Visit note: powered prosthetic right hand

The customer is a university teaching workshop that fits people who have lost a hand at the wrist. They want a robotic hand with four fingers and a thumb that students can build, explain and repair. They will build about 12 a year on plain workshop machines.

What the hand must do:
- Grip a handle, grip a ball, and pinch small things between thumb and index finger.
- Carry 260 g in the handle grip.
- Close from fully open in 2 s or less with nothing in the hand.
- Keep its grip when the current is cut. The wearer must then be able to free it with the other hand, without tools. The same goes for a snagged digit. Afterwards the hand must work again without repair.
- Take a 10 N sideways knock at the end of an open finger or the thumb.

Size and mass:
- Adult size: at most 100 mm across the knuckles, and at most 210 mm from the forearm socket's end plate to the longest fingertip.
- 270 g without the battery. Wearers notice every gram at the end of the arm.

What it fits:
- The end plate of the forearm socket, with four M4 screws on a 36 mm circle. The joint there should be covered.
- A 7.4 V pack worn on the arm, good for 4 A, and two powered muscle electrodes that give analogue signals. Supply and signals arrive in one lead through the middle of the wrist, ending in a six-pole Micro-Fit 3.0 plug.

Use is indoors and dry. The workshop must be able to change a finger or a motor with hand tools, because students will take the hand apart often.

They have no fixed ideas on how it is made or who supplies the parts.

# The design

**What has to fit in a palm**

The 260 g load is only 2.6 N. The difficult demands are three grips, a hold without current and a release by hand, all inside an adult palm. A ball and a handle need the fingers to stop at different angles, and a pinch needs the index to move while the others stay back. One larger motor pulling all four fingers through a balance bar would adapt to a ball, but it couldn't hold three fingers open during a pinch. So each digit gets its own small gear motor.

I take the N20 size, 12 x 10 mm, with an encoder. A drum of 3 mm radius on its shaft is the simplest way to pull a cord. With the current limited to 0.6 A, the 50:1 motor gives 73 x (0.6 - 0.15) / (1.5 - 0.15) = 24.3 N mm, so the drum would pull 8 N, and the finger could push it back. An M4 lead screw needs about 0.36 N mm per newton and gives 24.3 / 0.36 = 68 N at its nut. Its 3.6 degree lead locks by friction, so the grip needs no current. I choose the screw.

Motor and screw in line take 32 + 41 = 73 mm, and 76 mm lie between the wrist flange and the knuckle plate. Four such drives stand side by side, fanned out toward the fingers. The thumb's lies across the back of the hand.

**Cord, lever and speed**

After the guide rod and the eyelets, about 55 N reaches a finger. The cord's lever at the knuckle is 5.7 mm when open, so the joint gets 55 x 5.7 = 0.31 N m, less a little for the return spring. Eighty degrees of bend take 11.2 mm of cord. The motor runs at 650 rpm without load: 650 / 60 x 0.7 = 7.6 mm/s, or 1.5 s to close. The thumb has a 75:1 motor, with 100 N at its nut. It needs 7.5 mm of cord at 5.0 mm/s, again 1.5 s.

The screw is stainless 303 and the nut phosphor bronze. An acetal slider on a 3 mm guide rod carries the cord. A ball thrust bearing keeps the cord's pull off the gearbox.

**Two joints from one pull**

A cord run over both finger joints would wrap well, but the fingertip's angle would then depend on the object and the springs, which makes a poor pinch. I use a rigid link instead. It is pinned behind the knuckle and in front of the middle joint, so the tip bends as the knuckle does. The link is straight and only pulled, so a 3 x 3 mm section is enough. A small extension spring in each tube opens the finger.

The thumb repeats this on a round disc that swings 45 degrees across the palm. A sixth motor could swing it, but adds about 12 g and needs another bay. The wearer sets it by hand, and a 50 N wave washer holds it by friction. The thumb's cord passes through the palm on the swing axis, so swinging doesn't bend the thumb.

**Letting go without current**

A screw that locks also locks the wearer out. A clamp that let the cord slip could lose up to 11.2 mm of cord, and the slider has only 13 - 0.5 - 11.2 = 1.3 mm to spare. The release therefore sits between nut and slider. Two legs of a bent wire clip lie behind a 0.5 mm barb on the nut. I estimate that they let go at about 100 N on a finger and 130 N on the thumb, above the motors' 68 and 100 N. The slider then runs free and the digit opens. The nut stays on the screw, so the encoder keeps its datum. The next homing run snaps the slider back on.

**Plate, lugs and the sideways knock**

A 10 N knock at the middle fingertip acts 88 mm above the knuckle plate: 880 N mm, or 88 N up and down on two lugs 10 mm apart. Printed lugs could split between layers. I laser-cut lugs and plate from 3 mm cast acrylic and cement a second 3 mm layer beneath, which bridges the slots. Knuckle screws have 14 mm shoulders across a 13 mm fork, so tightening the nut never squeezes the acrylic.

The plate parts between ring and middle finger. Each half comes off with its two fingers, which also opens the motor bays.

**Making twelve a year**

Moulds make no sense at this number. Frame, skins and digits are printed in PETG, and pivots are drilled or reamed afterwards. The finger segments lie down to print, so that their layers run along the load. The frame prints standing on its feet, so the rib on its thumb side is loaded across the layers; I estimate 15 MPa there against 17 allowed. The frame carries the drives, board and plate, so the back skin is only a cover. The front one also carries the thumb on its disc. Acetal pins, lead screws, drive nuts and the 17-4PH steel link anchors are turned. Motors, bearings, ceramic eyelets, screws and inserts are bought.

**Wrist, wiring and assembly**

A 50 mm flange takes the four M4 screws in brass inserts, and a conical cuff covers the joint. One board stands behind the frame, its inlet facing a 20 mm hole in the wrist. Five motors at 0.6 A plus 0.1 A for the logic make 3.1 A, behind a 4 A fuse. Flat motor leads run down the back to keyed plugs.

Motors, screws and sliders go into the frame first, then the board, and the frame onto the flange. The fingers are built on their half plates at the bench, and the thumb on its disc in the palm shell. Cords are tied taut with the digits open. Back cover and cuff close the hand. To change a finger's motor, the skins and the half plate come off, with their cords untied from the sliders, and the frame leaves its flange; guide rod and tail screw then come out with a key.

**Check against the brief**

- Grips: to be tested. The pinch is tip to pad: the index's last joint has a fixed 28 degree bend, which keeps its own pad off the thumb. There is no three-finger pinch.
- 260 g: to be tested. I estimate 2 N at each open finger's pad at rated current. Four fingers, with friction of 0.3 on both sides of a handle, hold 2 x 8 x 0.3 = 4.8 N against 2.6 N. The tips are bare plastic, so smooth objects will show the limit.
- Closing time: met by calculation, 1.5 s for fingers and thumb against 2 s. The return springs take under 3% of the stall torque, so they hardly slow the motors.
- Hold without current: met, by the screws. Their 0.36 N mm per newton means about 8 degrees of friction, against a lead of 3.6.
- Release by hand: to be tested. It depends on friction at the barb, so each clip is set on a spring balance. The thumb has the smaller margin, and its current limit is trimmed on test.
- 10 N knock: to be tested. I estimate up to 36 MPa at the worst slot corner; cast acrylic breaks at about 70, less at laser-cut and cemented edges. The thumb's hinge and disc aren't worked out for the knock yet, and must be before release.
- Width: met, 89 mm of 100. Length: met, 184 mm of 210 from end plate to middle fingertip.
- Mass: missed. With the prints solid, digits of about 85 g, palm skins 56, frame and plates 77, motors 58, board and drive parts 88 and cuff 26 make about 390 g, 120 g over. Thinner skins and cuff alone can't mend that, as 390 - 56 - 26 = 308 g would remain even without them. Before release the drives, frame and digits must get lighter too, or the buyer must accept the mass. The model still has all these parts at their full 390 g, with none of them lightened yet.
- End plate and covered joint: met, with four M4 inserts on a 36 mm circle and a cuff that reaches 34 mm past the joint. Supply, signals and plug: met, with 3.1 A of the 4 A.
- Indoor, dry use: met; there are no seals.
- Changing a finger or a motor with hand tools: met. A finger leaves its half plate once its cord is untied from the slider and its nut, screw, clip and link anchor are out. The eyelets are set in epoxy, and a worn sleeve is replaced with its tube.
- Twelve a year: met; no piece needs a mould.

The overload case leaves little in hand. I estimate 34 MPa in the sleeve's tongue against 35 allowed. An estimate that close doesn't show that it holds, so that is the first piece to load on the bench; if it yields, its legs must get thicker.

design.py (build123d, millimetres) builds the pieces and their assembly, and ends with product, the parts list, where each made piece names the folder of its shop programs. Its other words: bodies: what moves as one, the first standing still; joins: how the copies of a body hold; joints: a tree, each at 0 in the pose drawn; holds_by: the pair that keeps a setting, or hand, or load; flexible: thin and springy; stops: copies that meet at the end of a range; loops: pins that close a linkage; couples: gears, screws, belts and cables; springs: their two ends; cables: drawn only; order: each copy with the way it comes from, and how far; show: about six seconds of the product at work; yearly: how many are made in a year; spec: the ratings, loads, sizes and flows of such a product; drives: what moves each axis; tools: tool points with their payload. Part 1 of 3:

FILE: design.py
"""Cord-driven prosthetic right hand: four fingers and a thumb, each with a crossed four-bar link and a return spring.

Five gear motors in the palm pull the cords by self-locking lead screws, so that a grip holds without current. Each cord is fast at both ends. Under overload its slider
snaps off the screw's nut, which lets a digit be opened by hand; it snaps on again when the drive next runs home. The thumb is swung into opposition by hand.
"""
import functools
import math
from bisect import bisect
from itertools import accumulate

from build123d import *


# ---- Fits and standard holes
RUN = 0.2  # side play between printed pieces
BORE_PLAY = 0.1  # a drilled pivot over its pin
PRESS, KNURL_L = 0.04, 1.4  # an acetal pin over its reamed hole; the knurl at its trailing end bites as well
LEAD_IN = 0.4
M1_6, M2, M3, M4 = 1.6, 2, 3, 4
PITCH = {M1_6: 0.35, M2: 0.4, M3: 0.5, M4: 0.7}
M1_6_CLEAR, M2_CLEAR, M3_CLEAR, M4_CLEAR, M3_COUNTERBORE = 1.8, 2.4, 3.4, 4.5, 6.2
SUNK_HEADS = {M1_6: (3, 0.9), M3: (6.72, 2)}  # countersunk screws: head, hexagon socket
INSERT_SIZES = {M2: (3, 3), M3: (4, 4), M4: (5, 6)}  # heat-set inserts: outside, length
DOWEL_D, DOWEL_PRESS = 2, 0.02  # the steel pins on which the links turn; the hole for the ISO 2338 dowel in the fingertip is reamed so much smaller
PIVOT_D, PIVOT_THREAD_L = 3, 2.5  # shoulder screws with an M2 end: knuckles and thumb turn on the ground shoulder
EYELET_D, EYELET_BORE, EYELET_L, EYELET_FLANGE, EYELET_FLANGE_T = 3, 1.2, 3, 4, 0.8  # ceramic, wherever a cord turns
EYELET_HOLE, CORD_D = EYELET_D + BORE_PLAY, 0.4
# A cord's clamp: a turn and a half round an M2 screw, between the brass insert and a shim that a conical washer, 0.6 high when free, presses with about 200 N
CLAMP_D, CLAMP_BORE, CLAMP_SHIM_T, CLAMP_SPRING_T, CLAMP_SPRING_H, CLAMP_SCREW_L = 4, 2.2, 0.5, 0.35, 0.55, 4
# Its tail passes through the lever and ends in a crimped sleeve, which lies in a pocket and fixes the cord's length
CRIMP_D, CRIMP_L, CRIMP_POCKET_L, CRIMP_WAY = 2, 1.5, 1.7, 1

# ---- Cuff and wrist
CUFF_H, CUFF_FOOT_D, CUFF_TOP_D = 39, 61.5, 55
CUFF_WALL, CUFF_DECK, CUFF_RECESS, CUFF_KEY_HOLE = 2, 3, 2, 4
PLUG_HOLE, CABLE_NOTCH = 20, 7  # the supply plug passes deck and flange; its cable can leave at the back of the rim
FLANGE_D, FLANGE_H, FLANGE_FLOOR, FLANGE_RIM = 50, 14, 2.4, 2.5
FLANGE_Z = CUFF_H - CUFF_RECESS
FLANGE_TOP = FLANGE_Z + FLANGE_H
WRIST_PCD, ARM_CLOCK, CUFF_CLOCK = 36, 23, 68  # four M4 threads take the end plate of the forearm socket; two sunk M3 screws keep the cuff on
WRIST_SCREW_Z = 47
WRIST_SCREWS = ((-52, 29, 8), (38, 28, 8), (128, 29, 8), (218, 32, 12))  # round the wrist: angle, radius of the head's seat, length
BOSS_D = 8

# ---- Palm: z, x0, x1, y0, y1, fullness, hollow of the palm, and the swell of the thumb's ball with its place across and its spread
PALM = (
    (31, -24, 28.5, -30, 31, 2.0, 0, 0, 12, 13),
    (42, -32.5, 30, -29.5, 29.5, 2.0, 0, 0, 12, 13),
    (53, -40, 29, -28, 26.5, 2.2, 1, 1.5, 12, 13),
    (64, -45.5, 28.5, -27.5, 22, 2.6, 2.5, 4.5, 14, 13),
    (75, -49.5, 31, -27.5, 20.5, 3.2, 3, 6, 16, 13),
    (86, -53, 33, -27.5, 20.5, 3.8, 3, 6, 17, 13),
    (97, -55.5, 32.5, -27.5, 20.5, 4.0, 3, 5.5, 17, 12),
    (108, -58, 29, -27, 20, 4.0, 3.5, 5.5, 16, 9),
    (119, -61.5, 25.5, -26, 17, 4.0, 4, 3.5, 14, 7),
    (130, -64, 25, -24.5, 12, 4.0, 4, 1.5, 12, 7),
    (141, -65.5, 26, -23, 7, 4.0, 4, 0, 12, 7),
)
HOLLOW_X, HOLLOW_SPREAD = -10, 18
PALM_Z, PALM_RIM, PALM_WALL = 41, 127, 2.2
SEAM_Y, SEAM_LAP, SEAM_GAP = -4, 2, 0.2
SCALLOPS = ((-50, 15.5, 5), (-29, 17, 5.5), (-6.5, 20, 7.5), (13.5, 17.5, 7))  # x, width, depth
PEAK_ROUNDS, WRIST_ROUND = (3, 2.6, 0.8), 1.5  # the peaks between the scallops; the edge at the wrist
PALM_SCREW = (-40.5, -25.5, 119)  # seat of the screw below the gap between the little and ring fingers
COVER_SCREWS = ((-47, 12, 118), (11, 12, 118))
COVER_EDGE_X = 38.1  # blunts the cover's edge behind the thumb
FLUTE_ANGLE, FLUTE_D, FLUTE_TOP_D, FLUTE_H = -32, 4, 1, 8  # tapered pry notch at the wrist

# ---- Ball of the thumb: it faces THENAR_YAW toward the thumb side. Ovals: distance out, across, z, half width, half height
THENAR_YAW, THENAR_TILT, THENAR_EDGE, THENAR_DECK = 25, -7, 1.5, 3
THENAR = ((36, 16.4, 88.5, 17.8, 23.5), (30, 15.6, 87.5, 18.6, 26), (23, 13.5, 86.5, 20.2, 29), (15, 10.5, 86, 22, 29), (6, 6, 86, 22, 25))
DISC_ACROSS, DISC_Z, DISC_CLOCK = 16.8, 89, -28
DISC_D, DISC_RIM, DISC_CROWN = 31, 2.5, 12.5
DISC_OPENING = (-9, 11.7, -9, 6.2, 5)  # x0, x1, y0, y1, floor
DISC_PLUG_D, DISC_PLUG_L, DISC_PLUG_PLAY = 26, 7, 0.15  # the disc turns on its plug
DISC_SCREWS = ((1.4, -8.9), (1.4, 8.9))  # hold the retainer on the plug
SWIVEL, KEY_ANGLE, KEY_H, KEY_DEPTH = 45, 20, 1.4, 1.8  # a key on the plug ends the swing, across the palm and opposite the index
WAVE_D, WAVE_BORE, WAVE_T, WAVE_H = 31.6, 26.4, 0.4, 1.6  # wave washer for a 6201 bearing, 3 high when free: its 50 N hold the swing with 0.4 N m
RETAINER_FLOOR, CORD_WAY = 2, (4.4, 6.5)  # the cord's slot through plug and retainer: its width, and the radius where it starts
DISC_CORD_HOLE, DISC_WINDOW = (-10.3, -1.8, EYELET_HOLE), (10, 2.4, 3)  # x, y, diameter
DISC_LIP, DISC_RIDGE = 0.5, 7  # the cord leaves its eyelet at the lip; the ridge beside the opening is blunted
DISC_CORD_ROOM, DISC_SPRING_ROOM = 2.6, 4.8  # grooves in which the cord lies when the thumb is closed, and the spring when it is open

# ---- Thumb, about its hinge: x along the hinge, y toward its back, z along it
THUMB_HINGE, THUMB_LEAN = (-3.3, -1, 2), 35
THUMB_OPEN, THUMB_CLOSED = -30, 36  # swung round, its pad meets the end of the index at 15
THUMB_ANCHOR, THUMB_JOINT, THUMB_LINK_PIN = (9.4, 0), (11.2, 31), (3.9, 30.3)
THUMB_SEAT, THUMB_DECK, THUMB_BOSS_R = 12, 3.4, 3.6
THUMB_TUBE_Y, THUMB_TUBE_D, THUMB_BORE, THUMB_TUBE_Z = 5.6, 19, 16, (4.6, 21)
THUMB_HUB_R, THUMB_HUB_W = 3.6, 10
THUMB_HUB_ROUGH = 0.3  # comes off the hub's face that is printed on support
THUMB_NOTCH_ANGLE, THUMB_NOTCH_W, THUMB_NOTCH_DEPTH = 42, 4.5, 4.5
THUMB_TONGUE_X, THUMB_TONGUE_R, THUMB_LINK_X, THUMB_SPRING_X = (-5, 0.6), 3.3, -1.6, 2.9
THUMB_TONGUE_FOOT, THUMB_WEB_TOP, THUMB_GUSSET = 13.6, 16.2, 4
THUMB_TONGUE_FRONT, THUMB_RIM_DROP = 0.6, 3.2
THUMB_CORD_SCREW, THUMB_HORN_R, THUMB_HORN_L = (-2.8, 13.6), 2.9, 5  # the cord's clamp lies in a well that opens toward the wrist
THUMB_CRIMP, THUMB_CRIMP_BOSS_R = (-4.5, 10.6), 2
THUMB_STUD, THUMB_STUD_D = (-9.4, 1.5, 7.4), 3  # a domed stud at the tube's root
# Thumb tip, about its joint: the pad's side from the root to the end, the back from the end to the root, and half widths along its aim
THUMB_PAD = ((2, -3.8), (-2.5, -8), (-6.5, -7), (-11.5, -1.8), (-17, 3.5), (-22, 5.5), (-26.5, 7.5), (-30, 12.5), (-31.2, 21.6))
THUMB_BACK = (THUMB_PAD[-1], (-27, 19.6), (-22, 17), (-13.5, 14.5), (-3.5, 10), (5.8, 1.9))
THUMB_AIM, THUMB_WIDTH = 55, ((16, 7), (26, 6.6), (33, 5.4), (38.5, 2.5))
THUMB_TIP_EDGE, THUMB_TIP_ROUND = 0.8, 1.4

# ---- Knuckle plate and lugs
PLATE_T, PLATE_X, PLATE_BACK, PLATE_CORNER, PLATE_FRONT, PLATE_NOTCH = 3, (-60.5, 22.5), 10, 12, 5, 1
PLATE_TOP = PALM_RIM + PLATE_T
PLATE_SEAM, NOTCH_R, SLOT_R = 0.4, 2, 0.8  # the plate parts at its step, and each half comes off with its two fingers; its inside corners are round
BACKING_INSET, BACKING_WINDOW, BEAM_LIP = 1, 9.2, 1.5  # a second layer, cemented under each half, lies behind the beam's lip and clears the encoders
BEAM_TOP = PALM_RIM - PLATE_T
PLATE_SCREWS = ((-39.8, 2), (-20, -1.5), (1.5, 2))  # between the fingers, clear of their pivots and of the motors' pockets; the middle one holds both halves
CORNER_SCREWS, PLATE_SCREW_L = ((-53, 4), (16, 3.8)), 10  # hold the plate's ends down
LUG_T, LUG_GAP, LUG_R, PIVOT_H = PLATE_T, 7, 3.4, 4
LUG_HUMP, LUG_HUMP_R, LUG_SADDLE, LUG_HEEL = (6.3, 3.5), 3.5, 3, 7.9  # the eye round the link's anchor, the web from it to the pivot, and the back of the foot
LUG_TAB, TAB_PLAY, TAB_END = (1.5, 6.5), 0.1, 0.55  # the slots follow LUG_T, which is set to the sheet as measured; their round ends fill with cement
KNUCKLE_Z, FORK_W = PLATE_TOP + PIVOT_H, LUG_GAP + 2 * LUG_T
KNUCKLE_SCREW_L, ANCHOR_PLAY = 14, 0.6  # shoulder and anchor pin are longer than the widest fork, so that nut and clip never strain the lugs

# ---- Fingers, about the knuckle: x across, y toward the back, z along the finger
# x, y, knuckle to middle joint, bend as it stands, side of the knuckle screw's head, tip
FINGERS = {
    "little": (-51, -11, 39, 0, -1, 0.8),
    "ring": (-31.5, -11, 41, 15, 1, 1),
    "middle": (-8.5, -7.5, 43, 15, -1, 1),
    "index": (14.5, -7.5, 40, 15, 1, 1),
}
OPEN, CLOSED = -5, 75
ANCHOR = (5.4, 4)  # the link's fixed pin
ANCHOR_HEAD_D, ANCHOR_HEAD_H, ANCHOR_END = 3, 0.6, 0.8  # it slips through the lugs
CLIP_GROOVE, CLIP_D, CLIP_T, CLIP_MOUTH, CLIP_PLAY = 1.5, 4, 0.4, 1.28, 0.05  # E-clip DIN 6799 1.5
HUB_R, NECK_R, CROSS_PIN_Z, CROSS_PIN_D = 3.3, 2.3, 6.6, 2.5
STOP_R = 3.8  # the shoulders that seat on the lugs
PLUG_H, PLUG_BACK, PLUG_TAPER, HORN_HEEL = 8.5, 0.5, 4, 1.2
HORN_X, HORN_FRONT, HORN_FOOT, CORD_SCREW = (-3.3, 0.4), 7.4, 2.5, (-4.5, 7)
FINGER_CRIMP = (-4, 3.6)
TUBE_D, TUBE_BORE, TUBE_Z, EAR_R = 16, 12.2, (9.5, 21), 2.9
SPIGOT_D, SPIGOT_L, SPIGOT_KEY, TUBE_SLOT_W, TUBE_SLOT_Z = 14.2, 4, 3, 8.6, 20
SPRING_X, SPRING_PIN, SPRING_NECK, SPRING_BOSS_X = 1.6, (3, 22.8), (1, 0.8), 3.5
SLEEVE_D, SLEEVE_BORE, SLEEVE_GAP = 16.4, 13.6, 10.5
JOINT_Y, TONGUE_R, TONGUE_FRONT = 4, 3, 3.2
TONGUE_X, TONGUE_WINDOW, WINDOW_FLARE = (-3.4, 5), (-0.1, 1.6), 1.9  # the tongue stands on two legs; the one behind the link thins toward the back
TONGUE_ROOT, SLEEVE_FLOOR, TIP_CEILING, STOP_TOOTH = 1.6, 2.2, 2.5, 3.8  # the tongue's root and floor; its tooth stops the open tip
PIN_D, PIN_HEAD_D, PIN_HEAD_H, PIN_CROWN = 3, 6, 2.5, 1.5
BASE_HEAD_D, BASE_NECK_D, BASE_HEAD_H, BASE_CROWN = 5, 3.6, 2.5, 0.6  # a head that flares outward
LINK_X, LINK_T, LINK_W = -1.8, 3, 3  # straight from pin to pin, so it is only pulled, with 10 MPa in the fist
LINK_EYE_R, THUMB_EYE_R = 2.5, 2.7
LINK_WAY_X, LINK_WAY_Y = LINK_X + LINK_T / 2 + RUN, 3.6  # the side and the back of its way past the spring's pin and the sleeve's floor
TIP_OPEN, TIP_CRANK, TIP_CRANK_ANGLE = 30, 6.8, 35  # the tip's bend when open; the link's pin from the joint
TIP_W, TIP_FORK, TIP_ROOT_R, TIP_HEEL = 14, 10.4, 4, (-9.4, -2.2)
TIP_MIDDLE = ((-4.5, -2.85, 13.9, TIP_W, 1.2), (11, -2.2, 12, TIP_W, 1.6))  # z, y, height, width, corner
TIP_CREASE, TIP_BEND = (-2.55, 26.5), 28
TIP_END = ((0, 0, 10.3, 12.4, 2.2), (6, 0.7, 11.8, 12.2, 3.4), (13, 0.9, 11.6, 11.8, 4), (19, 1.8, 9.6, 11, 4), (22.6, 2.9, 6.4, 8.8, 3), (24, 3.4, 2.8, 5, 1.3))

# ---- Drives, each about its motor's front face: z along the shaft, y toward the base that carries it
DIGITS = (*FINGERS, "thumb")
MOTOR_W, MOTOR_T, MOTOR_GEARS, MOTOR_CAN, MOTOR_L, ENCODER_Z = 12, 10, 9, 15, 32, -26.5  # N20 gear motor with encoder
SHAFT_D, SHAFT_FLAT, SHAFT_L, MOTOR_BOSS_D, MOTOR_BOSS_H, MOTOR_SCREW_X, MOTOR_SCREW_L = 3, 2.5, 10, 4, 0.8, 4.5, 4
MOTORS = {name: (75, 430, 108) if name == "thumb" else (50, 650, 73) for name in DIGITS}  # ratio, rpm without load, N mm at stall
STALL_AMPS, IDLE_AMPS, RATED_AMPS, LIMIT_AMPS = 1.5, 0.15, 0.48, 0.6  # at 6 V; each driver chops at the limit
BAY_WALL, BAY_CHEEK, BAY_BASE, BAY_RIB = 2.6, 1.5, 5.6, 24  # the cheeks of a finger's motor run on into the beam, and bear the cord's pull
THRUST_D, THRUST_H, THRUST_WASHER = 8, 3.5, 1  # ball thrust bearing F3-8M: it keeps the cord's pull off the gearbox
SCREW_Z = BAY_WALL + THRUST_H
SCREW_HUB_D, SCREW_HUB_L, SCREW_RELIEF, SCREW_L = 7, 6.5, 1.6, 25  # the lead screw's M4 rises 3.6 degrees and locks itself
SCREW_BORE_L, SET_SCREW_Z, SET_SCREW_L = 4.4, 2, 2.5
SCREW_ARM, SLIDER_YIELD = 0.36, 0.85  # N mm of torque for a newton, greased; the share of the pull that the guide rod leaves
SLIDER_W, SLIDER_Y, SLIDER_L, SLIDER_STEP = 10, (-10, 5), 13, (-3.7, 6.1)  # the step passes over the screw's hub: y, depth
SLIDER_WEB, SLIDER_BEVEL = 1.5, 3  # the web keeps a freed slider in line with the screw, and the nut pushes on it; the bevels clear the clip
SLIDER_Z, SLIDER_STROKE, SLIDER_SPARE = 6.8, 13, 0.5  # its near stop; the stroke beyond the cord's travel takes up stretch
CORD_HOLE, CORD_HOLE_Z, CORD_KNOT = 1.3, 4, (3.3, -6.2)  # the cord's loop goes round the whole depth of the slider's nose, and is knotted over its end
CORD_SIDE = dict(zip(DIGITS, (1, -1, -1, -1, 1)))  # which of the slider's two holes takes the cord
# The release: the legs of a wire clip lie in two slots of the slider, behind a barb on the nut
NUT_NECK_D, NUT_BARB_D, NUT_LAND, NUT_RAMP, NUT_LEAD_IN = 5.8, 6.8, 0.2, 55, 20  # the steep flank pulls the slider, the shallow one spreads the clip on the way back
NUT_FORK_W, NUT_FORK_R, NUT_FORK_T, NUT_FORK_GAP, NUT_END_PLAY = 6, 8, 1, 0.3, 0.1  # a fork on the guide rod keeps the nut from turning
RELEASE_WIRE, RELEASE_Z, RELEASE_CORE = 1.6, 10.6, 5  # the wire, the level of its legs, and the slider's width between the slots
RELEASE_LEG, RELEASE_BEND_R, RELEASE_SHANK, RELEASE_TOE = 12, 3.2, 2.4, 5  # the legs toe in behind the nut, which keeps the clip on
RELEASE_FREE = {"finger": 9.5, "thumb": 13}  # degrees that the bow is bent further than it sits: it lets go at 100 N, on the thumb at 130
ROD_D, ROD_L, ROD_Y, ROD_BOSS_R = 3, 35, -7, 2.5  # the guide rod is a shoulder screw: it ties the far post to the near one, and comes out with a key
ROD_HEAD, ROD_Z = (5, 2, 2), INSERT_SIZES[M2][1] + ROD_L  # its head: diameter, height, key; and where that bears
SCREW_LIFT = SHAFT_L - SCREW_Z + RUN  # the room that the lead screw needs to come off its shaft
TAIL_PLAY, TAIL_SCREW_L, POST_W = 0.1, 10, 7  # a tail screw in the far post leaves less end play than the gearbox has, and takes the thrust of homing
POST_Z = (SCREW_Z + SCREW_L + SCREW_LIFT, SCREW_Z + SCREW_L + TAIL_PLAY + TAIL_SCREW_L)
LEAD_T, LEAD_W = 0.9, 7.6  # a motor's flat six-way lead, and the width that its plug needs
SPRING_WIRE, SPRING_D, SPRING_COILS, SPRING_FREE = 0.4, 3.4, 26, 16.4  # close wound; the lengths include both hooks
THUMB_SPRING_WIRE, THUMB_SPRING_D, THUMB_SPRING_COILS, THUMB_SPRING_FREE = 0.45, 4, 38, 24.2
SPRING_SHEAR = 70000  # N/mm2

# ---- Frame but for its beam
PANEL_Y = (0, 2.8)
BEAM_Z, BEAM_X, BEAM_BACK, BEAM_CORNER = 113.5, (-59.3, 21), 8, 5
FOOT_X, FOOT_Y, FOOT_W, FOOT_H, FOOT_DEPTH, FOOT_SEAT, FOOT_RIB = 20, 1, 8, 9, 8, 1, 18
FRAME_LEFT = ((-24, 54), (-33, 56), (-49.5, 90), (-55.5, BEAM_Z))
FRAME_RIGHT = ((24, 62), (22, 77), (BEAM_X[1], BEAM_Z))
EDGE_RIB_W, EDGE_RIB_Y, EDGE_RIB_KNEE = 3, -6, 98  # a rib from the foot to the beam bears the pull on the thumb's eyelet; above its knee it leans in
EDGE_RIB_BULB, EDGE_RIB_RAMP = (0.8, 2.2, 3), (62, 82)  # beside the eyelet its edge swells to a bulb: so much clear of the cord, wider and deeper; the ramp up to it
FRAME_ARCH = ((16, 53), (14, 55), (-14, 55), (-16, 53))
BAY_Z, BAYS = 94, {"little": (-41, 17.5), "ring": (-24.9, 11), "middle": (-8.2, 3.5), "index": (8.8, -5)}  # the fingers' motors fan out: x, lean
THUMB_BAY, SHELF_T = (-7.5, 98), 2  # the thumb's motor lies across the back: x, z
LEAD_GROOVE, LEAD_WINDOW_Z = 1.6, (-19.5, -12.5)
LEAD_X = {"little": -37, "ring": -27, "middle": -17.5, "index": 8}  # where the leads pass the shelf
GUIDE_FRONT, GUIDE_R, GUIDE_Z = 7.2, 2.6, 116.5
GUIDE_X = {"little": -50.2, "ring": -26.8, "middle": -6.6, "index": 16}

# ---- Controller: it stands behind the frame, x toward the little finger, y up from the flange
BOARD_T, BOARD_Y, BOARD_SCREW_HOLE, BOARD_POST_D = 1.6, 5.6, 2.2, 5.5
BOARD_OUTLINE = ((-7.5, -10.5), (7.5, -10.5), (7.5, 4), (30, 4), (40, 22), (40, 35), (-22, 35), (-22, 4), (-7.5, 4))
BOARD_SCREWS = ((-18, 9), (25, 9), (-18, 23), (36, 24))
SOCKET_X, SOCKET_Y = dict(zip(DIGITS, (34.5, 24.3, 14.1, -6.3, -16.5))), 31
SH = (6, 1, 8, 2.9, 4.25, 6.3)  # JST SH: poles, pitch, length, width, height, height with its plug
SOCKET_WALL, PLUG_GRIP = 0.5, 0.02  # it holds its plug by friction
INLET_W, INLET_L, INLET_H, INLET_PITCH, INLET_CELL = 12.6, 9.9, 7.4, 3, 2.5  # Micro-Fit 3.0 header, 2 x 3 poles, for the latching plug 43025-0600
INLET_PEG, INLET_PEG_D = 4.6, 3  # its peg, from the mouth, takes the plug's push

BASE = (Align.CENTER, Align.CENTER, Align.MIN)
HUNG = (Align.CENTER, Align.CENTER, Align.MAX)


# ---- Geometry of the mechanism
def turned(point, angle):
    """A point (y, z) after a bend toward the palm."""
    c, s = math.cos(math.radians(angle)), math.sin(math.radians(angle))
    return (point[0] * c - point[1] * s, point[0] * s + point[1] * c)


def plus(a, b, k=1):
    return tuple(p + k * q for p, q in zip(a, b))


def heading(a, b):
    """The bend that lays z from a to b."""
    return math.degrees(math.atan2(a[0] - b[0], b[1] - a[1]))


def polar(radius, angle):
    return (radius * math.cos(math.radians(angle)), radius * math.sin(math.radians(angle)))


TIP_LINK_PIN = turned((0, TIP_CRANK), TIP_CRANK_ANGLE)
THUMB_CRANK = plus(THUMB_LINK_PIN, THUMB_JOINT, -1)


def link_ends(name, bend=OPEN, tip=TIP_OPEN):
    """The link's two pins, seen from the first segment."""
    return turned(ANCHOR, -bend), plus((JOINT_Y, FINGERS[name][2]), turned(TIP_LINK_PIN, tip))


def crank_angle(joint, anchor, crank, link):
    reach = math.dist(joint, anchor)
    return heading(joint, anchor) % 360 - math.degrees(math.acos((reach**2 + crank**2 - link**2) / (2 * reach * crank)))


def tip_bend(name, bend):
    """The tip's bend against the first segment, as the link sets it."""
    if name == "thumb":
        return crank_angle(THUMB_JOINT, turned(THUMB_ANCHOR, -bend), math.hypot(*THUMB_CRANK), math.dist(THUMB_ANCHOR, THUMB_LINK_PIN)) - heading((0, 0), THUMB_CRANK)
    return crank_angle((JOINT_Y, FINGERS[name][2]), turned(ANCHOR, -bend), TIP_CRANK, math.dist(*link_ends(name))) - TIP_CRANK_ANGLE


def spring_ends(name, bend):
    """The crowns of the return spring's hooks, which lie round its two pins."""
    if name == "thumb":
        low, high, pins, wire = THUMB_ANCHOR, turned(THUMB_JOINT, bend), (PIVOT_D, PIN_D), THUMB_SPRING_WIRE
    else:
        low, high, pins, wire = ANCHOR, turned(SPRING_PIN, bend), (DOWEL_D, SPRING_NECK[0]), SPRING_WIRE
    way = turned((0, 0.5), heading(low, high))
    return plus(low, way, -pins[0] - wire), plus(high, way, pins[1] + wire)


def thenar_plane(out):
    way = Vector(*polar(1, THENAR_YAW - 90))
    return Plane(way * out, x_dir=(*polar(1, THENAR_YAW), 0), z_dir=way)


DISC_PLACE = Location(thenar_plane(THENAR[0][0])) * Pos(DISC_ACROSS, DISC_Z) * Rot(0, 0, DISC_CLOCK)
THUMB_IN_DISC = Pos(*THUMB_HINGE) * Rot(THUMB_LEAN, 0, 0) * Rot(0, 0, -90)
STEP_X = (FINGERS["ring"][0] + FINGERS["middle"][0]) / 2
ARM_BOLTS = tuple(polar(WRIST_PCD / 2, ARM_CLOCK + 90 * k) for k in range(4))
CUFF_SCREWS = tuple(polar(WRIST_PCD / 2, CUFF_CLOCK + 180 * k) for k in range(2))
BAY = {name: Pos(x, PANEL_Y[0] - BAY_BASE, BAY_Z) * Rot(0, 180 - lean, 0) for name, (x, lean) in BAYS.items()}
BAY["thumb"] = Location(Plane((THUMB_BAY[0], PANEL_Y[1] + MOTOR_W / 2 + RUN, THUMB_BAY[1]), x_dir=(0, -1, 0), z_dir=(-1, 0, 0)))
BOARD = Location(Plane((0, BOARD_Y, FLANGE_TOP), x_dir=(-1, 0, 0), z_dir=(0, 1, 0)))

# Eyelets, each about the underside of its flange. The thumb's guide lies on the axis of its swing, which so leaves the cord's length alone
GUIDE = {name: Pos(GUIDE_X[name], f[1] - GUIDE_FRONT, GUIDE_Z + EYELET_L / 2) for name, f in FINGERS.items()}
THUMB_GUIDE_Y = PANEL_Y[1] + 2
GUIDE["thumb"] = Pos((DISC_ACROSS - polar(THUMB_GUIDE_Y, THENAR_YAW)[1]) / polar(1, THENAR_YAW)[0], THUMB_GUIDE_Y, DISC_Z) * Rot(-90, 0, 0)
DISC_EYELET = Pos(*DISC_CORD_HOLE[:2], DISC_LIP - EYELET_L) * Rot(180, 0, 0)


def at(place, *point):
    return tuple((place * Pos(*point)).position)


def along(place, *way):
    return plus(at(place, *way), at(place, 0, 0, 0), -1)


def cord_screw(name):
    return THUMB_CORD_SCREW if name == "thumb" else CORD_SCREW


def crimp_seat(name):
    """The floor of the sleeve's pocket, in the lever's far side."""
    side, place = (HORN_X[1] - THUMB_HORN_L, THUMB_CRIMP) if name == "thumb" else (HORN_X[0], FINGER_CRIMP)
    return (side + CRIMP_POCKET_L, *place)


def cord_way(name, bend):
    """Where the cord leaves its clamp and where it meets its eyelet, in the digit's plane."""
    start = turned(plus(cord_screw(name), (-(M2 + CORD_D) / 2, 0)), bend)
    if name == "thumb":
        return start, at(THUMB_IN_DISC.inverse(), *DISC_CORD_HOLE[:2], DISC_LIP)[1:]
    return start, (-GUIDE_FRONT, GUIDE_Z + EYELET_L / 2 - KNUCKLE_Z)


def limits(name):
    return (THUMB_OPEN, THUMB_CLOSED) if name == "thumb" else (OPEN, CLOSED)


def cord_rate(name):
    """Millimetres of cord for a degree of the digit, over its whole range: 11 in all on a finger, 7.5 on the thumb."""
    low, high = limits(name)
    return round((math.dist(*cord_way(name, low)) - math.dist(*cord_way(name, high))) / (high - low), 3)


def facing(point, way):
    """The place of a screw or insert whose head looks along way."""
    return Location(Plane(point, z_dir=way))


# ---- Features that several pieces share
def hole(start, way, d, depth, **more):
    return {"at": tuple(start), "along": tuple(way), "d": d, "depth": depth, **more}


def cross_hole(y, z, d, width, **more):
    return hole((width / 2, y, z), (-1, 0, 0), d, width, **more)


def drill(holes):
    for h in holes:
        with Locations(facing(h["at"], h["along"])):
            Cylinder(h["d"] / 2, h["depth"], align=BASE, mode=Mode.SUBTRACT)


def insert_hole(point, way, thread=M3, beyond=2):
    """The room for a heat-set insert whose face looks along way, with its lead-in."""
    d, length = INSERT_SIZES[thread]
    with Locations(facing(point, way)):
        Cylinder(d / 2, length + beyond, align=HUNG, mode=Mode.SUBTRACT)
        Cone(d / 2, d / 2 + 0.3, 0.3, align=HUNG, mode=Mode.SUBTRACT)


def crimp_way(name):
    seat = crimp_seat(name)
    return hole(seat, (1, 0, 0), CRIMP_WAY, HORN_X[1] - seat[0])


def crimp_pocket(name):
    drill([hole(crimp_seat(name), (-1, 0, 0), CRIMP_D + RUN, CRIMP_POCKET_L)])


def countersink(point, way, thread):
    head = SUNK_HEADS[thread][0] / 2 + 0.1
    with Locations(facing(point, way)):
        Cone(0, head, head, align=HUNG, mode=Mode.SUBTRACT)


def outline(*points, mode=Mode.ADD):
    Polygon(*(points if sum(a[0] * b[1] - a[1] * b[0] for a, b in zip(points, points[1:] + points[:1])) > 0 else points[::-1]), align=None, mode=mode)


def span(x0, x1, y0, y1, mode=Mode.ADD):
    with Locations(((x0 + x1) / 2, (y0 + y1) / 2)):
        Rectangle(abs(x1 - x0), abs(y1 - y0), mode=mode)


def block(x0, x1, y0, y1, z0, z1, mode=Mode.ADD):
    with Locations(((x0 + x1) / 2, (y0 + y1) / 2, (z0 + z1) / 2)):
        Box(abs(x1 - x0), abs(y1 - y0), abs(z1 - z0), mode=mode)


# ---- Palm
def palm_section(row, inset, count=44):
    """A full oval, hollowed in the palm and swelling toward the thumb."""
    z, x0, x1, y0, y1, n, hollow, swell, place, spread = row
    across, out, fine = polar(1, THENAR_YAW), polar(1, THENAR_YAW - 90), []
    for k in range(721):
        c, s = polar(1, 90 + k / 2)
        r = (abs(c) ** n + abs(s) ** n) ** (-1 / n)
        x, y = (x0 + x1) / 2 + (x1 - x0) / 2 * r * c, (y0 + y1) / 2 + (y1 - y0) / 2 * r * s
        front = max(0, -r * s) ** 2
        push = swell * front * math.exp(-(((x * across[0] + y * across[1] - place) / spread) ** 2))
        fine.append(Vector(x + push * out[0], y + push * out[1] + hollow * front * math.exp(-(((x - HOLLOW_X) / HOLLOW_SPREAD) ** 2)), z))
    run = [0, *accumulate((b - a).length for a, b in zip(fine, fine[1:]))]
    points = []
    for k in range(count):
        i = bisect(run, s := run[-1] * k / count) - 1
        way = (fine[i + 1] - fine[i]).normalized()
        points.append(fine[i] + way * (s - run[i]) + Vector(-way.Y, way.X) * inset)
    return Face(Wire([Edge.make_spline(points, periodic=True, parameters=list(range(count + 1)))]))


@functools.cache
def palm_body(inset):
    with BuildPart() as body:
        loft([palm_section(row, inset) for row in PALM])
    return body.part


@functools.cache
def thenar_body(inset):
    with BuildPart() as body:
        for k, (out, across, z, wide, high) in enumerate(THENAR):
            with BuildSketch(thenar_plane(out - (THENAR_DECK if inset and not k else 0))):
                with Locations((across, z)):
                    Ellipse(wide - inset, high - inset, rotation=THENAR_TILT)
        loft()
        if not inset:
            fillet(body.faces().filter_by(GeomType.PLANE).sort_by(Axis.Y)[0].edges(), THENAR_EDGE)
    return body.part


def plate_outline(grow=0):
    with BuildSketch() as plate:
        x0, x1 = PLATE_X[0] - grow, PLATE_X[1] + grow
        span(x0, STEP_X, FINGERS["ring"][1] - PLATE_FRONT - grow, PLATE_BACK + grow)
        span(STEP_X, x1, FINGERS["index"][1] - PLATE_FRONT - grow, PLATE_BACK + grow)
        fillet(plate.vertices().group_by(Axis.Y)[-1], PLATE_CORNER + grow)
        fillet([v for v in plate.vertices() if v.Y < SEAM_Y and abs(v.X - STEP_X) > 1], 1.5)
    return plate.sketch


def disc_key(place, swing=0, grow=0, mode=Mode.ADD):
    """The key under the disc's rim, or the room that it sweeps."""
    with BuildSketch(Plane(place * Rot(0, 0, 90 - KEY_ANGLE / 2 - swing) * Location(Plane.XZ))) as key:
        span(DISC_PLUG_D / 2 - 1, DISC_PLUG_D / 2 + KEY_H + grow, -KEY_DEPTH - grow, grow)
    revolve(key.sketch, Axis(at(place, 0, 0, 0), along(place, 0, 0, 1)), KEY_ANGLE + swing, mode=mode)


def cord_slot():
    """Seen along the disc's axis: from the cord's hole inward, and open to the rim."""
    width, start = CORD_WAY
    with BuildSketch() as slot:
        with Locations(Rot(0, 0, math.degrees(math.atan2(*DISC_CORD_HOLE[1::-1]))) * Pos((start + DISC_PLUG_D) / 2, 0)):
            SlotOverall(DISC_PLUG_D - start, width)
    return slot.sketch


@functools.cache
def palm_skin():
    """Palm shell and back cover as one, with the collar and bosses that hold them on the flange and the frame."""
    beam_face = FINGERS["ring"][1] - PLATE_FRONT
    with BuildPart() as room:
        add(palm_body(PALM_WALL))
        add(thenar_body(PALM_WALL))
        block(-80, 80, -80, 80, 0, PALM_Z + PALM_WALL, Mode.SUBTRACT)
        for angle, seat, length in WRIST_SCREWS:
            with Locations(Rot(0, 0, angle)):
                block(0, 60, -BOSS_D / 2 - 1, BOSS_D / 2 + 1, PALM_Z, FLANGE_TOP, Mode.SUBTRACT)
        drill([hole((PALM_SCREW[0], beam_face, PALM_SCREW[2]), (0, -1, 0), BOSS_D - 1, 20)])
        drill([hole((x, BEAM_BACK, z), (0, 1, 0), BOSS_D + 2, 20) for x, y, z in COVER_SCREWS])
    with BuildPart() as skin:
        add(palm_body(0))
        add(thenar_body(0))
        block(-80, 80, -80, 80, PALM_Z, PLATE_TOP, Mode.INTERSECT)
        fillet(skin.faces().sort_by(Axis.Z)[0].edges(), WRIST_ROUND)
        add(room.part, mode=Mode.SUBTRACT)
        Cylinder(FLANGE_D / 2 + RUN / 2, FLANGE_TOP + 1, align=BASE, mode=Mode.SUBTRACT)
        for angle, seat, length in WRIST_SCREWS:
            way = (*polar(1, angle), 0)
            drill([hole((0, 0, WRIST_SCREW_Z), way, M3_CLEAR, 50), hole((*polar(seat, angle), WRIST_SCREW_Z), way, M3_COUNTERBORE, 15)])
    return skin.part


def seam_side(inset, y):
    """All behind the seam, and the lap inside the wall on the little finger's side."""
    with BuildPart() as side:
        add(palm_body(inset))
        block(-80, -FLANGE_D / 2 - BOSS_D, y - SEAM_LAP, y + 1, FLANGE_TOP + 3 + y - SEAM_Y, PALM_RIM - 3 - y + SEAM_Y, Mode.INTERSECT)
        block(-80, 80, y, 80, 0, 150)
    return side.part


def make_palm_shell():
    with BuildPart() as shell:
        add(palm_skin())
        add(seam_side(PALM_WALL / 2 - SEAM_GAP / 2, SEAM_Y), mode=Mode.SUBTRACT)
        block(-80, 80, -80, 80, PALM_RIM, 150, Mode.SUBTRACT)
        with BuildSketch(Plane.XZ.offset(-FINGERS["index"][1] + PLATE_FRONT)) as rim:
            span(-80, 80, PALM_RIM, 150)
            for x, width, depth in SCALLOPS:
                radius = (width**2 / 4 + depth**2) / (2 * depth)
                with Locations((x, PALM_RIM - depth + radius)):
                    Circle(radius)
            for left, right, radius in zip(SCALLOPS, SCALLOPS[1:], PEAK_ROUNDS):
                fillet([v for v in rim.vertices() if left[0] < v.X < right[0] and abs(v.Y - PALM_RIM) < 0.01], radius)
        extrude(amount=30, mode=Mode.SUBTRACT)
        drill([hole(at(DISC_PLACE, 0, 0, level), along(DISC_PLACE, 0, 0, -1), d, depth) for level, d, depth in (  # bearing of the disc, and room for washer and retainer
            (1, DISC_PLUG_D + 2 * DISC_PLUG_PLAY, THENAR_DECK + 1), (-THENAR_DECK, WAVE_D + 3 * RUN, DISC_PLUG_L))])
        with Locations(DISC_PLACE * Pos(0, 0, -THENAR_DECK - DISC_PLUG_L)):
            Cone((WAVE_D + 3 * RUN) / 2 - RETAINER_FLOOR, (WAVE_D + 3 * RUN) / 2, RETAINER_FLOOR, align=HUNG, mode=Mode.SUBTRACT)
        disc_key(DISC_PLACE, SWIVEL, RUN, Mode.SUBTRACT)
        drill([hole(PALM_SCREW, (0, 1, 0), M3_CLEAR, 15), hole(PALM_SCREW, (0, -1, 0), M3_COUNTERBORE, 5)])
        with Locations((*polar(PALM[1][2] + 0.4, FLUTE_ANGLE), PALM_Z)):
            Cone(FLUTE_D / 2, FLUTE_TOP_D / 2, FLUTE_H, align=BASE, mode=Mode.SUBTRACT)
    return shell.part


def make_back_cover():
    with BuildPart() as cover:
        add(palm_skin())
        add(seam_side(PALM_WALL / 2 + SEAM_GAP / 2, SEAM_Y + SEAM_GAP), mode=Mode.INTERSECT)
        with BuildSketch(Plane.XY.offset(PALM_RIM - RUN)):
            add(plate_outline(RUN))
        extrude(amount=2 * PLATE_T, mode=Mode.SUBTRACT)
        block(COVER_EDGE_X, 80, -80, 80, 0, 150, Mode.SUBTRACT)
        for seat in COVER_SCREWS:
            drill([hole(seat, (0, -1, 0), M3_CLEAR, 6), hole(seat, (0, 1, 0), M3_COUNTERBORE, 15)])
    return cover.part


# ---- Wrist
def make_cuff():
    foot, top, deck = CUFF_FOOT_D / 2, CUFF_TOP_D / 2, FLANGE_Z - CUFF_DECK
    inner = foot - CUFF_WALL - (foot - top) * deck / CUFF_H
    with BuildPart() as cuff:
        with BuildSketch(Plane.XZ) as wall:
            seat = FLANGE_D / 2 + RUN
            outline((foot, 0), (top, CUFF_H), (seat + LEAD_IN, CUFF_H), (seat, CUFF_H - LEAD_IN), (seat, FLANGE_Z), (PLUG_HOLE / 2, FLANGE_Z), (PLUG_HOLE / 2, deck),
                    (inner - 3, deck), (inner, deck - 3), (foot - CUFF_WALL, 0))
            fillet(wall.vertices().group_by(Axis.Y)[-1].sort_by(Axis.X)[-1], 1.2)
            chamfer(wall.vertices().group_by(Axis.Y)[0], LEAD_IN)
        revolve(axis=Axis.Z)
        drill([hole((x, y, deck), (0, 0, 1), M4_CLEAR, CUFF_DECK) for x, y in ARM_BOLTS])
        drill([hole((x, y, deck), (0, 0, 1), M3_CLEAR, CUFF_DECK) for x, y in CUFF_SCREWS])
        for x, y in CUFF_SCREWS:
            countersink((x, y, deck), (0, 0, -1), M3)
        with BuildSketch(Plane.XZ):
            SlotOverall(2 * CABLE_NOTCH, CABLE_NOTCH, rotation=90)
        extrude(amount=-foot, mode=Mode.SUBTRACT)
        drill([hole((side * FOOT_X, FOOT_Y, deck), (0, 0, 1), CUFF_KEY_HOLE, CUFF_DECK) for side in (-1, 1)])  # the key reaches the foot screws, which stay captive
    return cuff.part


FOOT_SCREW_SEAT = FLANGE_H - FOOT_SEAT - 3.5


def make_wrist_flange():
    with BuildPart() as flange:
        Cylinder(FLANGE_D / 2, FLANGE_H, align=BASE)
        chamfer(flange.edges().filter_by(GeomType.CIRCLE), LEAD_IN)
        with BuildSketch(Plane.XY.offset(FLANGE_FLOOR)):  # the well, round its bosses
            Circle(FLANGE_D / 2 - FLANGE_RIM)
            for count, clock, width in ((len(ARM_BOLTS), ARM_CLOCK, BOSS_D + 1), (len(CUFF_SCREWS), CUFF_CLOCK, BOSS_D)):
                with PolarLocations((WRIST_PCD + FLANGE_D) / 4, count, clock):
                    SlotCenterToCenter((FLANGE_D - WRIST_PCD) / 2, width, mode=Mode.SUBTRACT)
            with PolarLocations(FLANGE_D / 2 - 4, 4, WRIST_SCREWS[0][0]):
                Rectangle(8, BOSS_D, mode=Mode.SUBTRACT)
            for side in (-1, 1):
                span(side * (FOOT_X - FOOT_W / 2 - 1.5), side * FLANGE_D, FOOT_Y - FOOT_DEPTH - 2, FOOT_Y + FOOT_DEPTH + 2, Mode.SUBTRACT)
        extrude(amount=FLANGE_H, mode=Mode.SUBTRACT)
        for side in (-1, 1):  # seats for the frame's feet
            block(side * (FOOT_X - FOOT_W / 2 - RUN / 2), side * FLANGE_D, FOOT_Y - FOOT_DEPTH / 2 - RUN / 2, FOOT_Y + FOOT_DEPTH / 2 + RUN / 2, FLANGE_H - FOOT_SEAT, FLANGE_H, Mode.SUBTRACT)
            drill([hole((side * FOOT_X, FOOT_Y, 0), (0, 0, 1), M3_CLEAR, FLANGE_H), hole((side * FOOT_X, FOOT_Y, 0), (0, 0, 1), M3_COUNTERBORE, FOOT_SCREW_SEAT)])
        for x, y in ARM_BOLTS:
            insert_hole((x, y, 0), (0, 0, -1), M4, 4)
        for x, y in CUFF_SCREWS:
            insert_hole((x, y, 0), (0, 0, -1))
        for angle, seat, length in WRIST_SCREWS:
            insert_hole((*polar(FLANGE_D / 2, angle), WRIST_SCREW_Z - FLANGE_Z), (*polar(1, angle), 0))
        drill([hole((0, 0, 0), (0, 0, 1), PLUG_HOLE, FLANGE_FLOOR)])
    return flange.part


# ---- Frame
ROD_HOLES = [hole(at(place, 0, ROD_Y, ROD_Z), along(place, 0, 0, -1), ROD_D + BORE_PLAY, ROD_L, blind=True) for place in BAY.values()]
FRAME_INSERTS = (
    *[((x, y, BEAM_TOP), (0, 0, 1)) for x, y in PLATE_SCREWS],
    ((PALM_SCREW[0], FINGERS["ring"][1] - PLATE_FRONT, PALM_SCREW[2]), (0, -1, 0)),
    *[((x, BEAM_BACK, z), (0, 1, 0)) for x, y, z in COVER_SCREWS],
    *[((side * FOOT_X, FOOT_Y, FLANGE_TOP - FOOT_SEAT), (0, 0, -1)) for side in (-1, 1)],
)
CORNER_INSERTS = tuple(((x, y, BEAM_TOP), (0, 0, 1)) for x, y in CORNER_SCREWS)
ROD_INSERT, TAIL_INSERT = ((0, ROD_Y, 0), (0, 0, -1)), ((0, 0, POST_Z[1]), (0, 0, 1))

def bay(cheeks):
    """What carries one drive: a wall with two cheeks for the motor, and two posts that hold the guide rod and stop the slider. The far one takes the tail screw."""
    half, far = MOTOR_W / 2 + RUN + BAY_CHEEK, SLIDER_Z + SLIDER_L + SLIDER_STROKE
    with BuildPart() as part:
        block(-half, half, -MOTOR_T / 2 - RUN, BAY_BASE, -cheeks, BAY_WALL)
        for z0, z1, radius, root in ((0, SLIDER_Z, ROD_BOSS_R, -THRUST_D / 2 - 2 * RUN), (POST_Z[0], ROD_Z, POST_W / 2, BAY_BASE)):
            with BuildSketch(Plane.XY.offset(z0)):
                with Locations((0, ROD_Y)):
                    Circle(radius)
                span(-radius, radius, ROD_Y, root)
            extrude(amount=z1 - z0)
        block(-POST_W / 2, POST_W / 2, ROD_Y + ROD_HEAD[0] / 2 + 2 * RUN, BAY_BASE, *POST_Z)
        block(-POST_W / 2, POST_W / 2, NUT_FORK_W / 2 + 2 * RUN, BAY_BASE, far, POST_Z[0])
        insert_hole(*ROD_INSERT, M2, 0)
        insert_hole(*TAIL_INSERT)
    return part.part


def bay_room():
    """The motor slides in along its axis, with its lead in the groove."""
    with BuildPart() as room:
        Box(MOTOR_W + 2 * RUN, MOTOR_T + 2 * RUN, MOTOR_L + 5, align=HUNG)
        Cylinder(MOTOR_BOSS_D / 2 + RUN / 2, BAY_WALL, align=BASE)
        head = SUNK_HEADS[M1_6][0] / 2 + 0.1
        with GridLocations(2 * MOTOR_SCREW_X, 0, 2, 1):
            Cylinder(M1_6_CLEAR / 2, BAY_WALL, align=BASE)
            with Locations((0, 0, BAY_WALL)):
                Cone(0, head, head, align=HUNG)
    return room.part


def behind_lip(gap):
    """Seen from above: all that lies behind the lip along the beam's front."""
    inset = BEAM_LIP + gap
    with BuildSketch() as room:
        span(-80, STEP_X - inset, FINGERS["ring"][1] - PLATE_FRONT + inset, 80)
        span(STEP_X - inset, 80, FINGERS["index"][1] - PLATE_FRONT + inset, 80)
    return room.sketch


def make_frame():
    sole, foot_back = FLANGE_TOP - FOOT_SEAT, FOOT_Y + FOOT_DEPTH / 2
    inner, outer = FOOT_X - FOOT_W / 2, FOOT_X + FOOT_W / 2
    finger_bay, thumb_bay, room = bay(BAY_RIB), bay(MOTOR_GEARS), bay_room()
    with BuildPart() as frame:
        with BuildSketch(Plane.XZ.offset(-PANEL_Y[1])):
            outline((-outer, sole), *FRAME_LEFT, *FRAME_RIGHT[::-1], (outer, sole), (inner, sole), *FRAME_ARCH, (-inner, sole))
        extrude(amount=PANEL_Y[1] - PANEL_Y[0])
        for x in (-outer, inner):  # feet, which run out into the panel's back
            with BuildSketch(Plane.YZ.offset(x)):
                outline((foot_back, sole), (foot_back, sole + FOOT_H), (PANEL_Y[1], sole + FOOT_H + (FOOT_RIB if x < 0 else 3)), (PANEL_Y[0], sole + FOOT_H), (foot_back - FOOT_DEPTH, sole + FOOT_H - 2), (foot_back - FOOT_DEPTH, sole))
            extrude(amount=FOOT_W)
        with BuildSketch(Plane.XZ.offset(-PANEL_Y[1])):  # the rib along the thumb's side
            edge = ((FOOT_X, FLANGE_TOP + 1), (FOOT_X, EDGE_RIB_KNEE), (BEAM_X[1] - EDGE_RIB_W, BEAM_Z))
            outline(*edge, *[(x + EDGE_RIB_W, z) for x, z in edge[::-1]])
        extrude(amount=PANEL_Y[1] - EDGE_RIB_Y)
        stations = (*[(FOOT_X, z) for z in EDGE_RIB_RAMP], *edge[1:])
        for (x, z), (clear, wider, deeper) in zip(stations, ((0, 0, 0), EDGE_RIB_BULB, EDGE_RIB_BULB, (0, 0, 0))):  # and its bulb
            with BuildSketch(Plane.XY.offset(z)):
                span(x + clear, x + EDGE_RIB_W + wider, EDGE_RIB_Y - deeper, EDGE_RIB_Y + 1)
        loft(ruled=True)
        with BuildSketch(Plane.XZ.offset(-BEAM_BACK)):  # the beam under the knuckle plate
            outline(FRAME_LEFT[-1], (STEP_X, BEAM_Z), (STEP_X, PALM_RIM - RUN), (BEAM_X[0], PALM_RIM - RUN))
        extrude(amount=BEAM_BACK - FINGERS["ring"][1] + PLATE_FRONT)
        block(STEP_X, BEAM_X[1], FINGERS["index"][1] - PLATE_FRONT, BEAM_BACK, BEAM_Z, PALM_RIM - RUN)
        with BuildSketch(Plane.XY.offset(BEAM_TOP)):  # the seat of the plate's backing
            add(behind_lip(0))
        extrude(amount=PLATE_T, mode=Mode.SUBTRACT)
        for side, x in zip((-1, 1), BEAM_X):  # its back corners follow the cover
            with BuildSketch(Plane.XY.offset(BEAM_Z)):
                outline((x, BEAM_BACK), (x, BEAM_BACK - BEAM_CORNER), (x - side * BEAM_CORNER, BEAM_BACK))
            extrude(amount=PALM_RIM - BEAM_Z, mode=Mode.SUBTRACT)
        for name, (x, y, *_) in FINGERS.items():  # eyes for the cords' eyelets
            with BuildSketch(Plane(GUIDE[name])):
                Circle(GUIDE_R)
                span(-GUIDE_R, GUIDE_R, 0, GUIDE_FRONT - PLATE_FRONT)
            extrude(amount=-EYELET_L)
        with Locations(GUIDE["thumb"]):
            Cylinder(GUIDE_R + 1, EYELET_L, align=HUNG)
        with BuildSketch(Plane(BAY["thumb"] * Location(Plane.XZ)).offset(-BAY_BASE)):  # the shelf from which the thumb's drive hangs
            root, half = MOTOR_W / 2 + RUN, MOTOR_W / 2 + RUN + BAY_CHEEK
            outline((root, -MOTOR_GEARS), (-half, -MOTOR_GEARS), (-half, BAY_WALL), (-root, SLIDER_Z), (-root + 0.5, POST_Z[0] - 5), (-POST_W / 2, POST_Z[1]), (root, POST_Z[1]))
        extrude(amount=-SHELF_T)
        for name, place in BAY.items():
            with Locations(place):
                add(thumb_bay if name == "thumb" else finger_bay)
                add(room, mode=Mode.SUBTRACT)
        for name in FINGERS:  # each lead runs down a groove and out through a window
            with Locations(BAY[name]):
                block(-LEAD_W / 2, LEAD_W / 2, 0, MOTOR_T / 2 + RUN + LEAD_GROOVE, -MOTOR_L - 5, LEAD_WINDOW_Z[1], Mode.SUBTRACT)
                block(-LEAD_W / 2, LEAD_W / 2, 0, BAY_BASE + PANEL_Y[1], *LEAD_WINDOW_Z, Mode.SUBTRACT)
        drill([hole(at(place, 0, 0, 0), along(place, 0, 0, -1), EYELET_HOLE, EYELET_L) for place in GUIDE.values()])
        drill([hole(at(GUIDE["thumb"], 0, 0, -EYELET_L), (0, -1, 0), EYELET_FLANGE, THUMB_GUIDE_Y)])
        with Locations(*[BOARD * Pos(x, y) for x, y in BOARD_SCREWS]):
            Cylinder(BOARD_POST_D / 2, BOARD_Y - PANEL_Y[1], align=HUNG)
        for x, y in BOARD_SCREWS:
            insert_hole(at(BOARD, x, y, 0), (0, 1, 0), M2, 1.2)
        for point, way in FRAME_INSERTS:
            insert_hole(point, way, M3, 1.6 if way[2] else 1.1)
        for point, way in CORNER_INSERTS:
            insert_hole(point, way, M2, 1.6)
        drill(ROD_HOLES)
    return frame.part


def plate_half(side):
    """What is left of a layer on the little finger's side (-1) or on the thumb's (1), round the screws."""
    with BuildSketch() as half:
        span(STEP_X + side * PLATE_SEAM / 2, side * 80, -80, 80)
        for places, d in ((PLATE_SCREWS, M3_CLEAR), (CORNER_SCREWS, M2_CLEAR)):
            with Locations(*places):
                Circle(d / 2, mode=Mode.SUBTRACT)
    return half.sketch


def plate_sketch(side):
    with BuildSketch() as plate:
        add(plate_outline())
        for x, y, *_ in FINGERS.values():
            with Locations((x, y - PLATE_NOTCH - PLATE_FRONT)):
                RectangleRounded(LUG_GAP, 2 * PLATE_FRONT, NOTCH_R, mode=Mode.SUBTRACT)
            for hand in (-1, 1):
                with Locations((x + hand * (LUG_GAP + LUG_T) / 2, y + sum(LUG_TAB) / 2)):
                    RectangleRounded(LUG_T + TAB_PLAY, LUG_TAB[1] - LUG_TAB[0] + 2 * TAB_END, SLOT_R, mode=Mode.SUBTRACT)
        add(plate_half(side), mode=Mode.INTERSECT)
    return plate.sketch


def backing_sketch(side):
    """It doubles the plate's thickness and bridges the lugs' slots."""
    with BuildSketch() as backing:
        add(plate_outline(-BACKING_INSET))
        add(behind_lip(RUN), mode=Mode.INTERSECT)
        for name in FINGERS:
            x, y, z = at(BAY[name], 0, 0, 1 - MOTOR_L)
            with Locations((x, y - PLATE_FRONT)):
                SlotCenterToCenter(2 * PLATE_FRONT, BACKING_WINDOW, rotation=90, mode=Mode.SUBTRACT)
        add(plate_half(side), mode=Mode.INTERSECT)
    return backing.sketch


def plate_layer(sketch):
    with BuildPart() as plate:
        extrude(sketch, PLATE_T)
    return plate.part


def make_outer_plate():
    return plate_layer(plate_sketch(-1))


def make_inner_plate():
    return plate_layer(plate_sketch(1))


def make_outer_backing():
    return plate_layer(backing_sketch(-1))


def make_inner_backing():
    return plate_layer(backing_sketch(1))


def lug_sketch():
    with BuildSketch() as lug:
        Circle(LUG_R)
        back = plus(LUG_HUMP, polar(LUG_HUMP_R, -15))
        outline((-LUG_R, 0), (-LUG_R, -PIVOT_H), (LUG_HEEL, -PIVOT_H), back, (LUG_HUMP[0], LUG_SADDLE), (0, LUG_SADDLE))
        with Locations(LUG_HUMP):
            Circle(LUG_HUMP_R)
        span(*LUG_TAB, -PIVOT_H - PLATE_T + RUN, -PIVOT_H)
    return lug.sketch


# Both holes are slip fits, so that nothing strains the acrylic
LUG_HOLES = [hole((0, 0, LUG_T), (0, 0, -1), PIVOT_D + BORE_PLAY / 2, LUG_T), hole((*ANCHOR, LUG_T), (0, 0, -1), DOWEL_D + BORE_PLAY / 2, LUG_T)]


def make_lug():
    with BuildPart() as part:
        extrude(lug_sketch(), LUG_T)
        drill(LUG_HOLES)
    return part.part


ANCHOR_GROOVE = (FORK_W + ANCHOR_PLAY, FORK_W + ANCHOR_PLAY + CLIP_T + CLIP_PLAY)  # from the head
ANCHOR_PIN_L = ANCHOR_GROOVE[1] + ANCHOR_END


def make_anchor_pin():
    """With its clip off it pushes out, and frees link and spring."""
    with BuildPart() as part:
        with BuildSketch(Plane.XZ) as side:
            span(0, ANCHOR_HEAD_D / 2, 0, ANCHOR_HEAD_H)
            span(0, DOWEL_D / 2, -ANCHOR_PIN_L, 0)
            span(CLIP_GROOVE / 2, DOWEL_D, -ANCHOR_GROOVE[1], -ANCHOR_GROOVE[0], Mode.SUBTRACT)
            chamfer(side.vertices().group_by(Axis.Y)[0].sort_by(Axis.X)[-1], LEAD_IN)
        revolve(axis=Axis.Z)
    return part.part


# ---- Fingers
KNUCKLE_W, CROSS_BOSS_W = LUG_GAP - 2 * RUN, TUBE_BORE - 2 * RUN
KNUCKLE_HOLES = [
    cross_hole(0, 0, PIVOT_D + BORE_PLAY, KNUCKLE_W),
    cross_hole(0, CROSS_PIN_Z, CROSS_PIN_D, CROSS_BOSS_W, ream=CROSS_PIN_D),
    crimp_way("index"),
]


def make_knuckle():
    shoulder = TUBE_Z[0]
    with BuildPart() as knuckle:
        with BuildSketch(Plane.YZ):  # hub and neck
            Circle(HUB_R)
            span(-NECK_R, NECK_R, 0, CROSS_PIN_Z)
        extrude(amount=KNUCKLE_W / 2, both=True)
        with BuildSketch(Plane.YZ):  # boss for the cross pin, down to the lugs
            with Locations((0, under := LUG_R + RUN + NECK_R)):
                Circle(NECK_R)
            outline((-NECK_R, under), (NECK_R, under), (NECK_R, shoulder - NECK_R + PLUG_BACK), (PLUG_BACK, shoulder), (-NECK_R, shoulder))
        extrude(amount=CROSS_BOSS_W / 2, both=True)
        for x in (-CROSS_BOSS_W / 2, LUG_GAP / 2):  # shoulders that stop the open finger on the lugs
            with BuildSketch(Plane.YZ.offset(x)):
                with Locations((0, CROSS_PIN_Z)):
                    Circle(STOP_R)
                outline((0, CROSS_PIN_Z), (NECK_R, shoulder - NECK_R + PLUG_BACK), (2 * EAR_R, shoulder - NECK_R + PLUG_BACK), (2 * EAR_R, LUG_R + RUN), (1.2, LUG_R + RUN), mode=Mode.INTERSECT)
                with Locations(turned(LUG_HUMP, -OPEN)):
                    Circle(LUG_HUMP_R, mode=Mode.SUBTRACT)
            extrude(amount=(CROSS_BOSS_W - LUG_GAP) / 2)
        with BuildSketch(Plane.YZ.offset(HORN_X[0])) as horn:  # the cord's lever, on which the tube's rim rests
            outline((-2, HORN_HEEL), (-2, shoulder), (-HORN_FRONT, shoulder), (-HORN_FRONT, HORN_FOOT))
            fillet(horn.vertices().group_by(Axis.X)[0].sort_by(Axis.Y)[0], 2)
        extrude(amount=HORN_X[1] - HORN_X[0])
        with BuildSketch(Plane.XY.offset(shoulder)):  # plug in the tube
            Circle(TUBE_BORE / 2 - RUN / 2)
            span(-TUBE_D, TUBE_D, PLUG_BACK, TUBE_D, Mode.SUBTRACT)
        extrude(amount=PLUG_H)
        chamfer(knuckle.faces().sort_by(Axis.Z)[-1].edges().filter_by(GeomType.CIRCLE), LEAD_IN)
        with BuildSketch(Plane.YZ):  # it thins toward its end, which bears on the tube's front wall
            outline((PLUG_BACK, shoulder), (PLUG_BACK, shoulder + PLUG_H), (PLUG_BACK - PLUG_TAPER, shoulder + PLUG_H))
        extrude(amount=TUBE_D / 2, both=True, mode=Mode.SUBTRACT)
        low, high = ((SPRING_X, *turned(end, -CLOSED)) for end in spring_ends("index", CLOSED))
        drill([hole(low, plus(high, low, -1), SPRING_D + 2 * RUN, math.dist(low, high))])  # a groove for the spring in the fist
        with BuildSketch(Plane.YZ.offset(LINK_X)):  # a groove for the shortest link in the fist, and for its eye in the open finger
            low, high = link_ends("little", CLOSED, tip_bend("little", CLOSED))
            with Locations(Pos(*low) * Rot(0, 0, heading(low, high))):
                span(-LINK_W / 2 - RUN, LINK_W, 0, math.dist(low, high))
            with Locations(link_ends("little")[0]):
                Circle(LINK_EYE_R + RUN)
        extrude(amount=LINK_T / 2 + RUN, both=True, mode=Mode.SUBTRACT)
        insert_hole((HORN_X[1], *CORD_SCREW), (1, 0, 0), M2, 1)
        crimp_pocket("index")
        drill(KNUCKLE_HOLES)
    return knuckle.part


TUBE_HOLES = [
    cross_hole(0, CROSS_PIN_Z, CROSS_PIN_D + BORE_PLAY, TUBE_D),
    hole((SPIGOT_D / 2, *SPRING_PIN), (-1, 0, 0), DOWEL_D, SPIGOT_D / 2 - SPRING_BOSS_X),
]
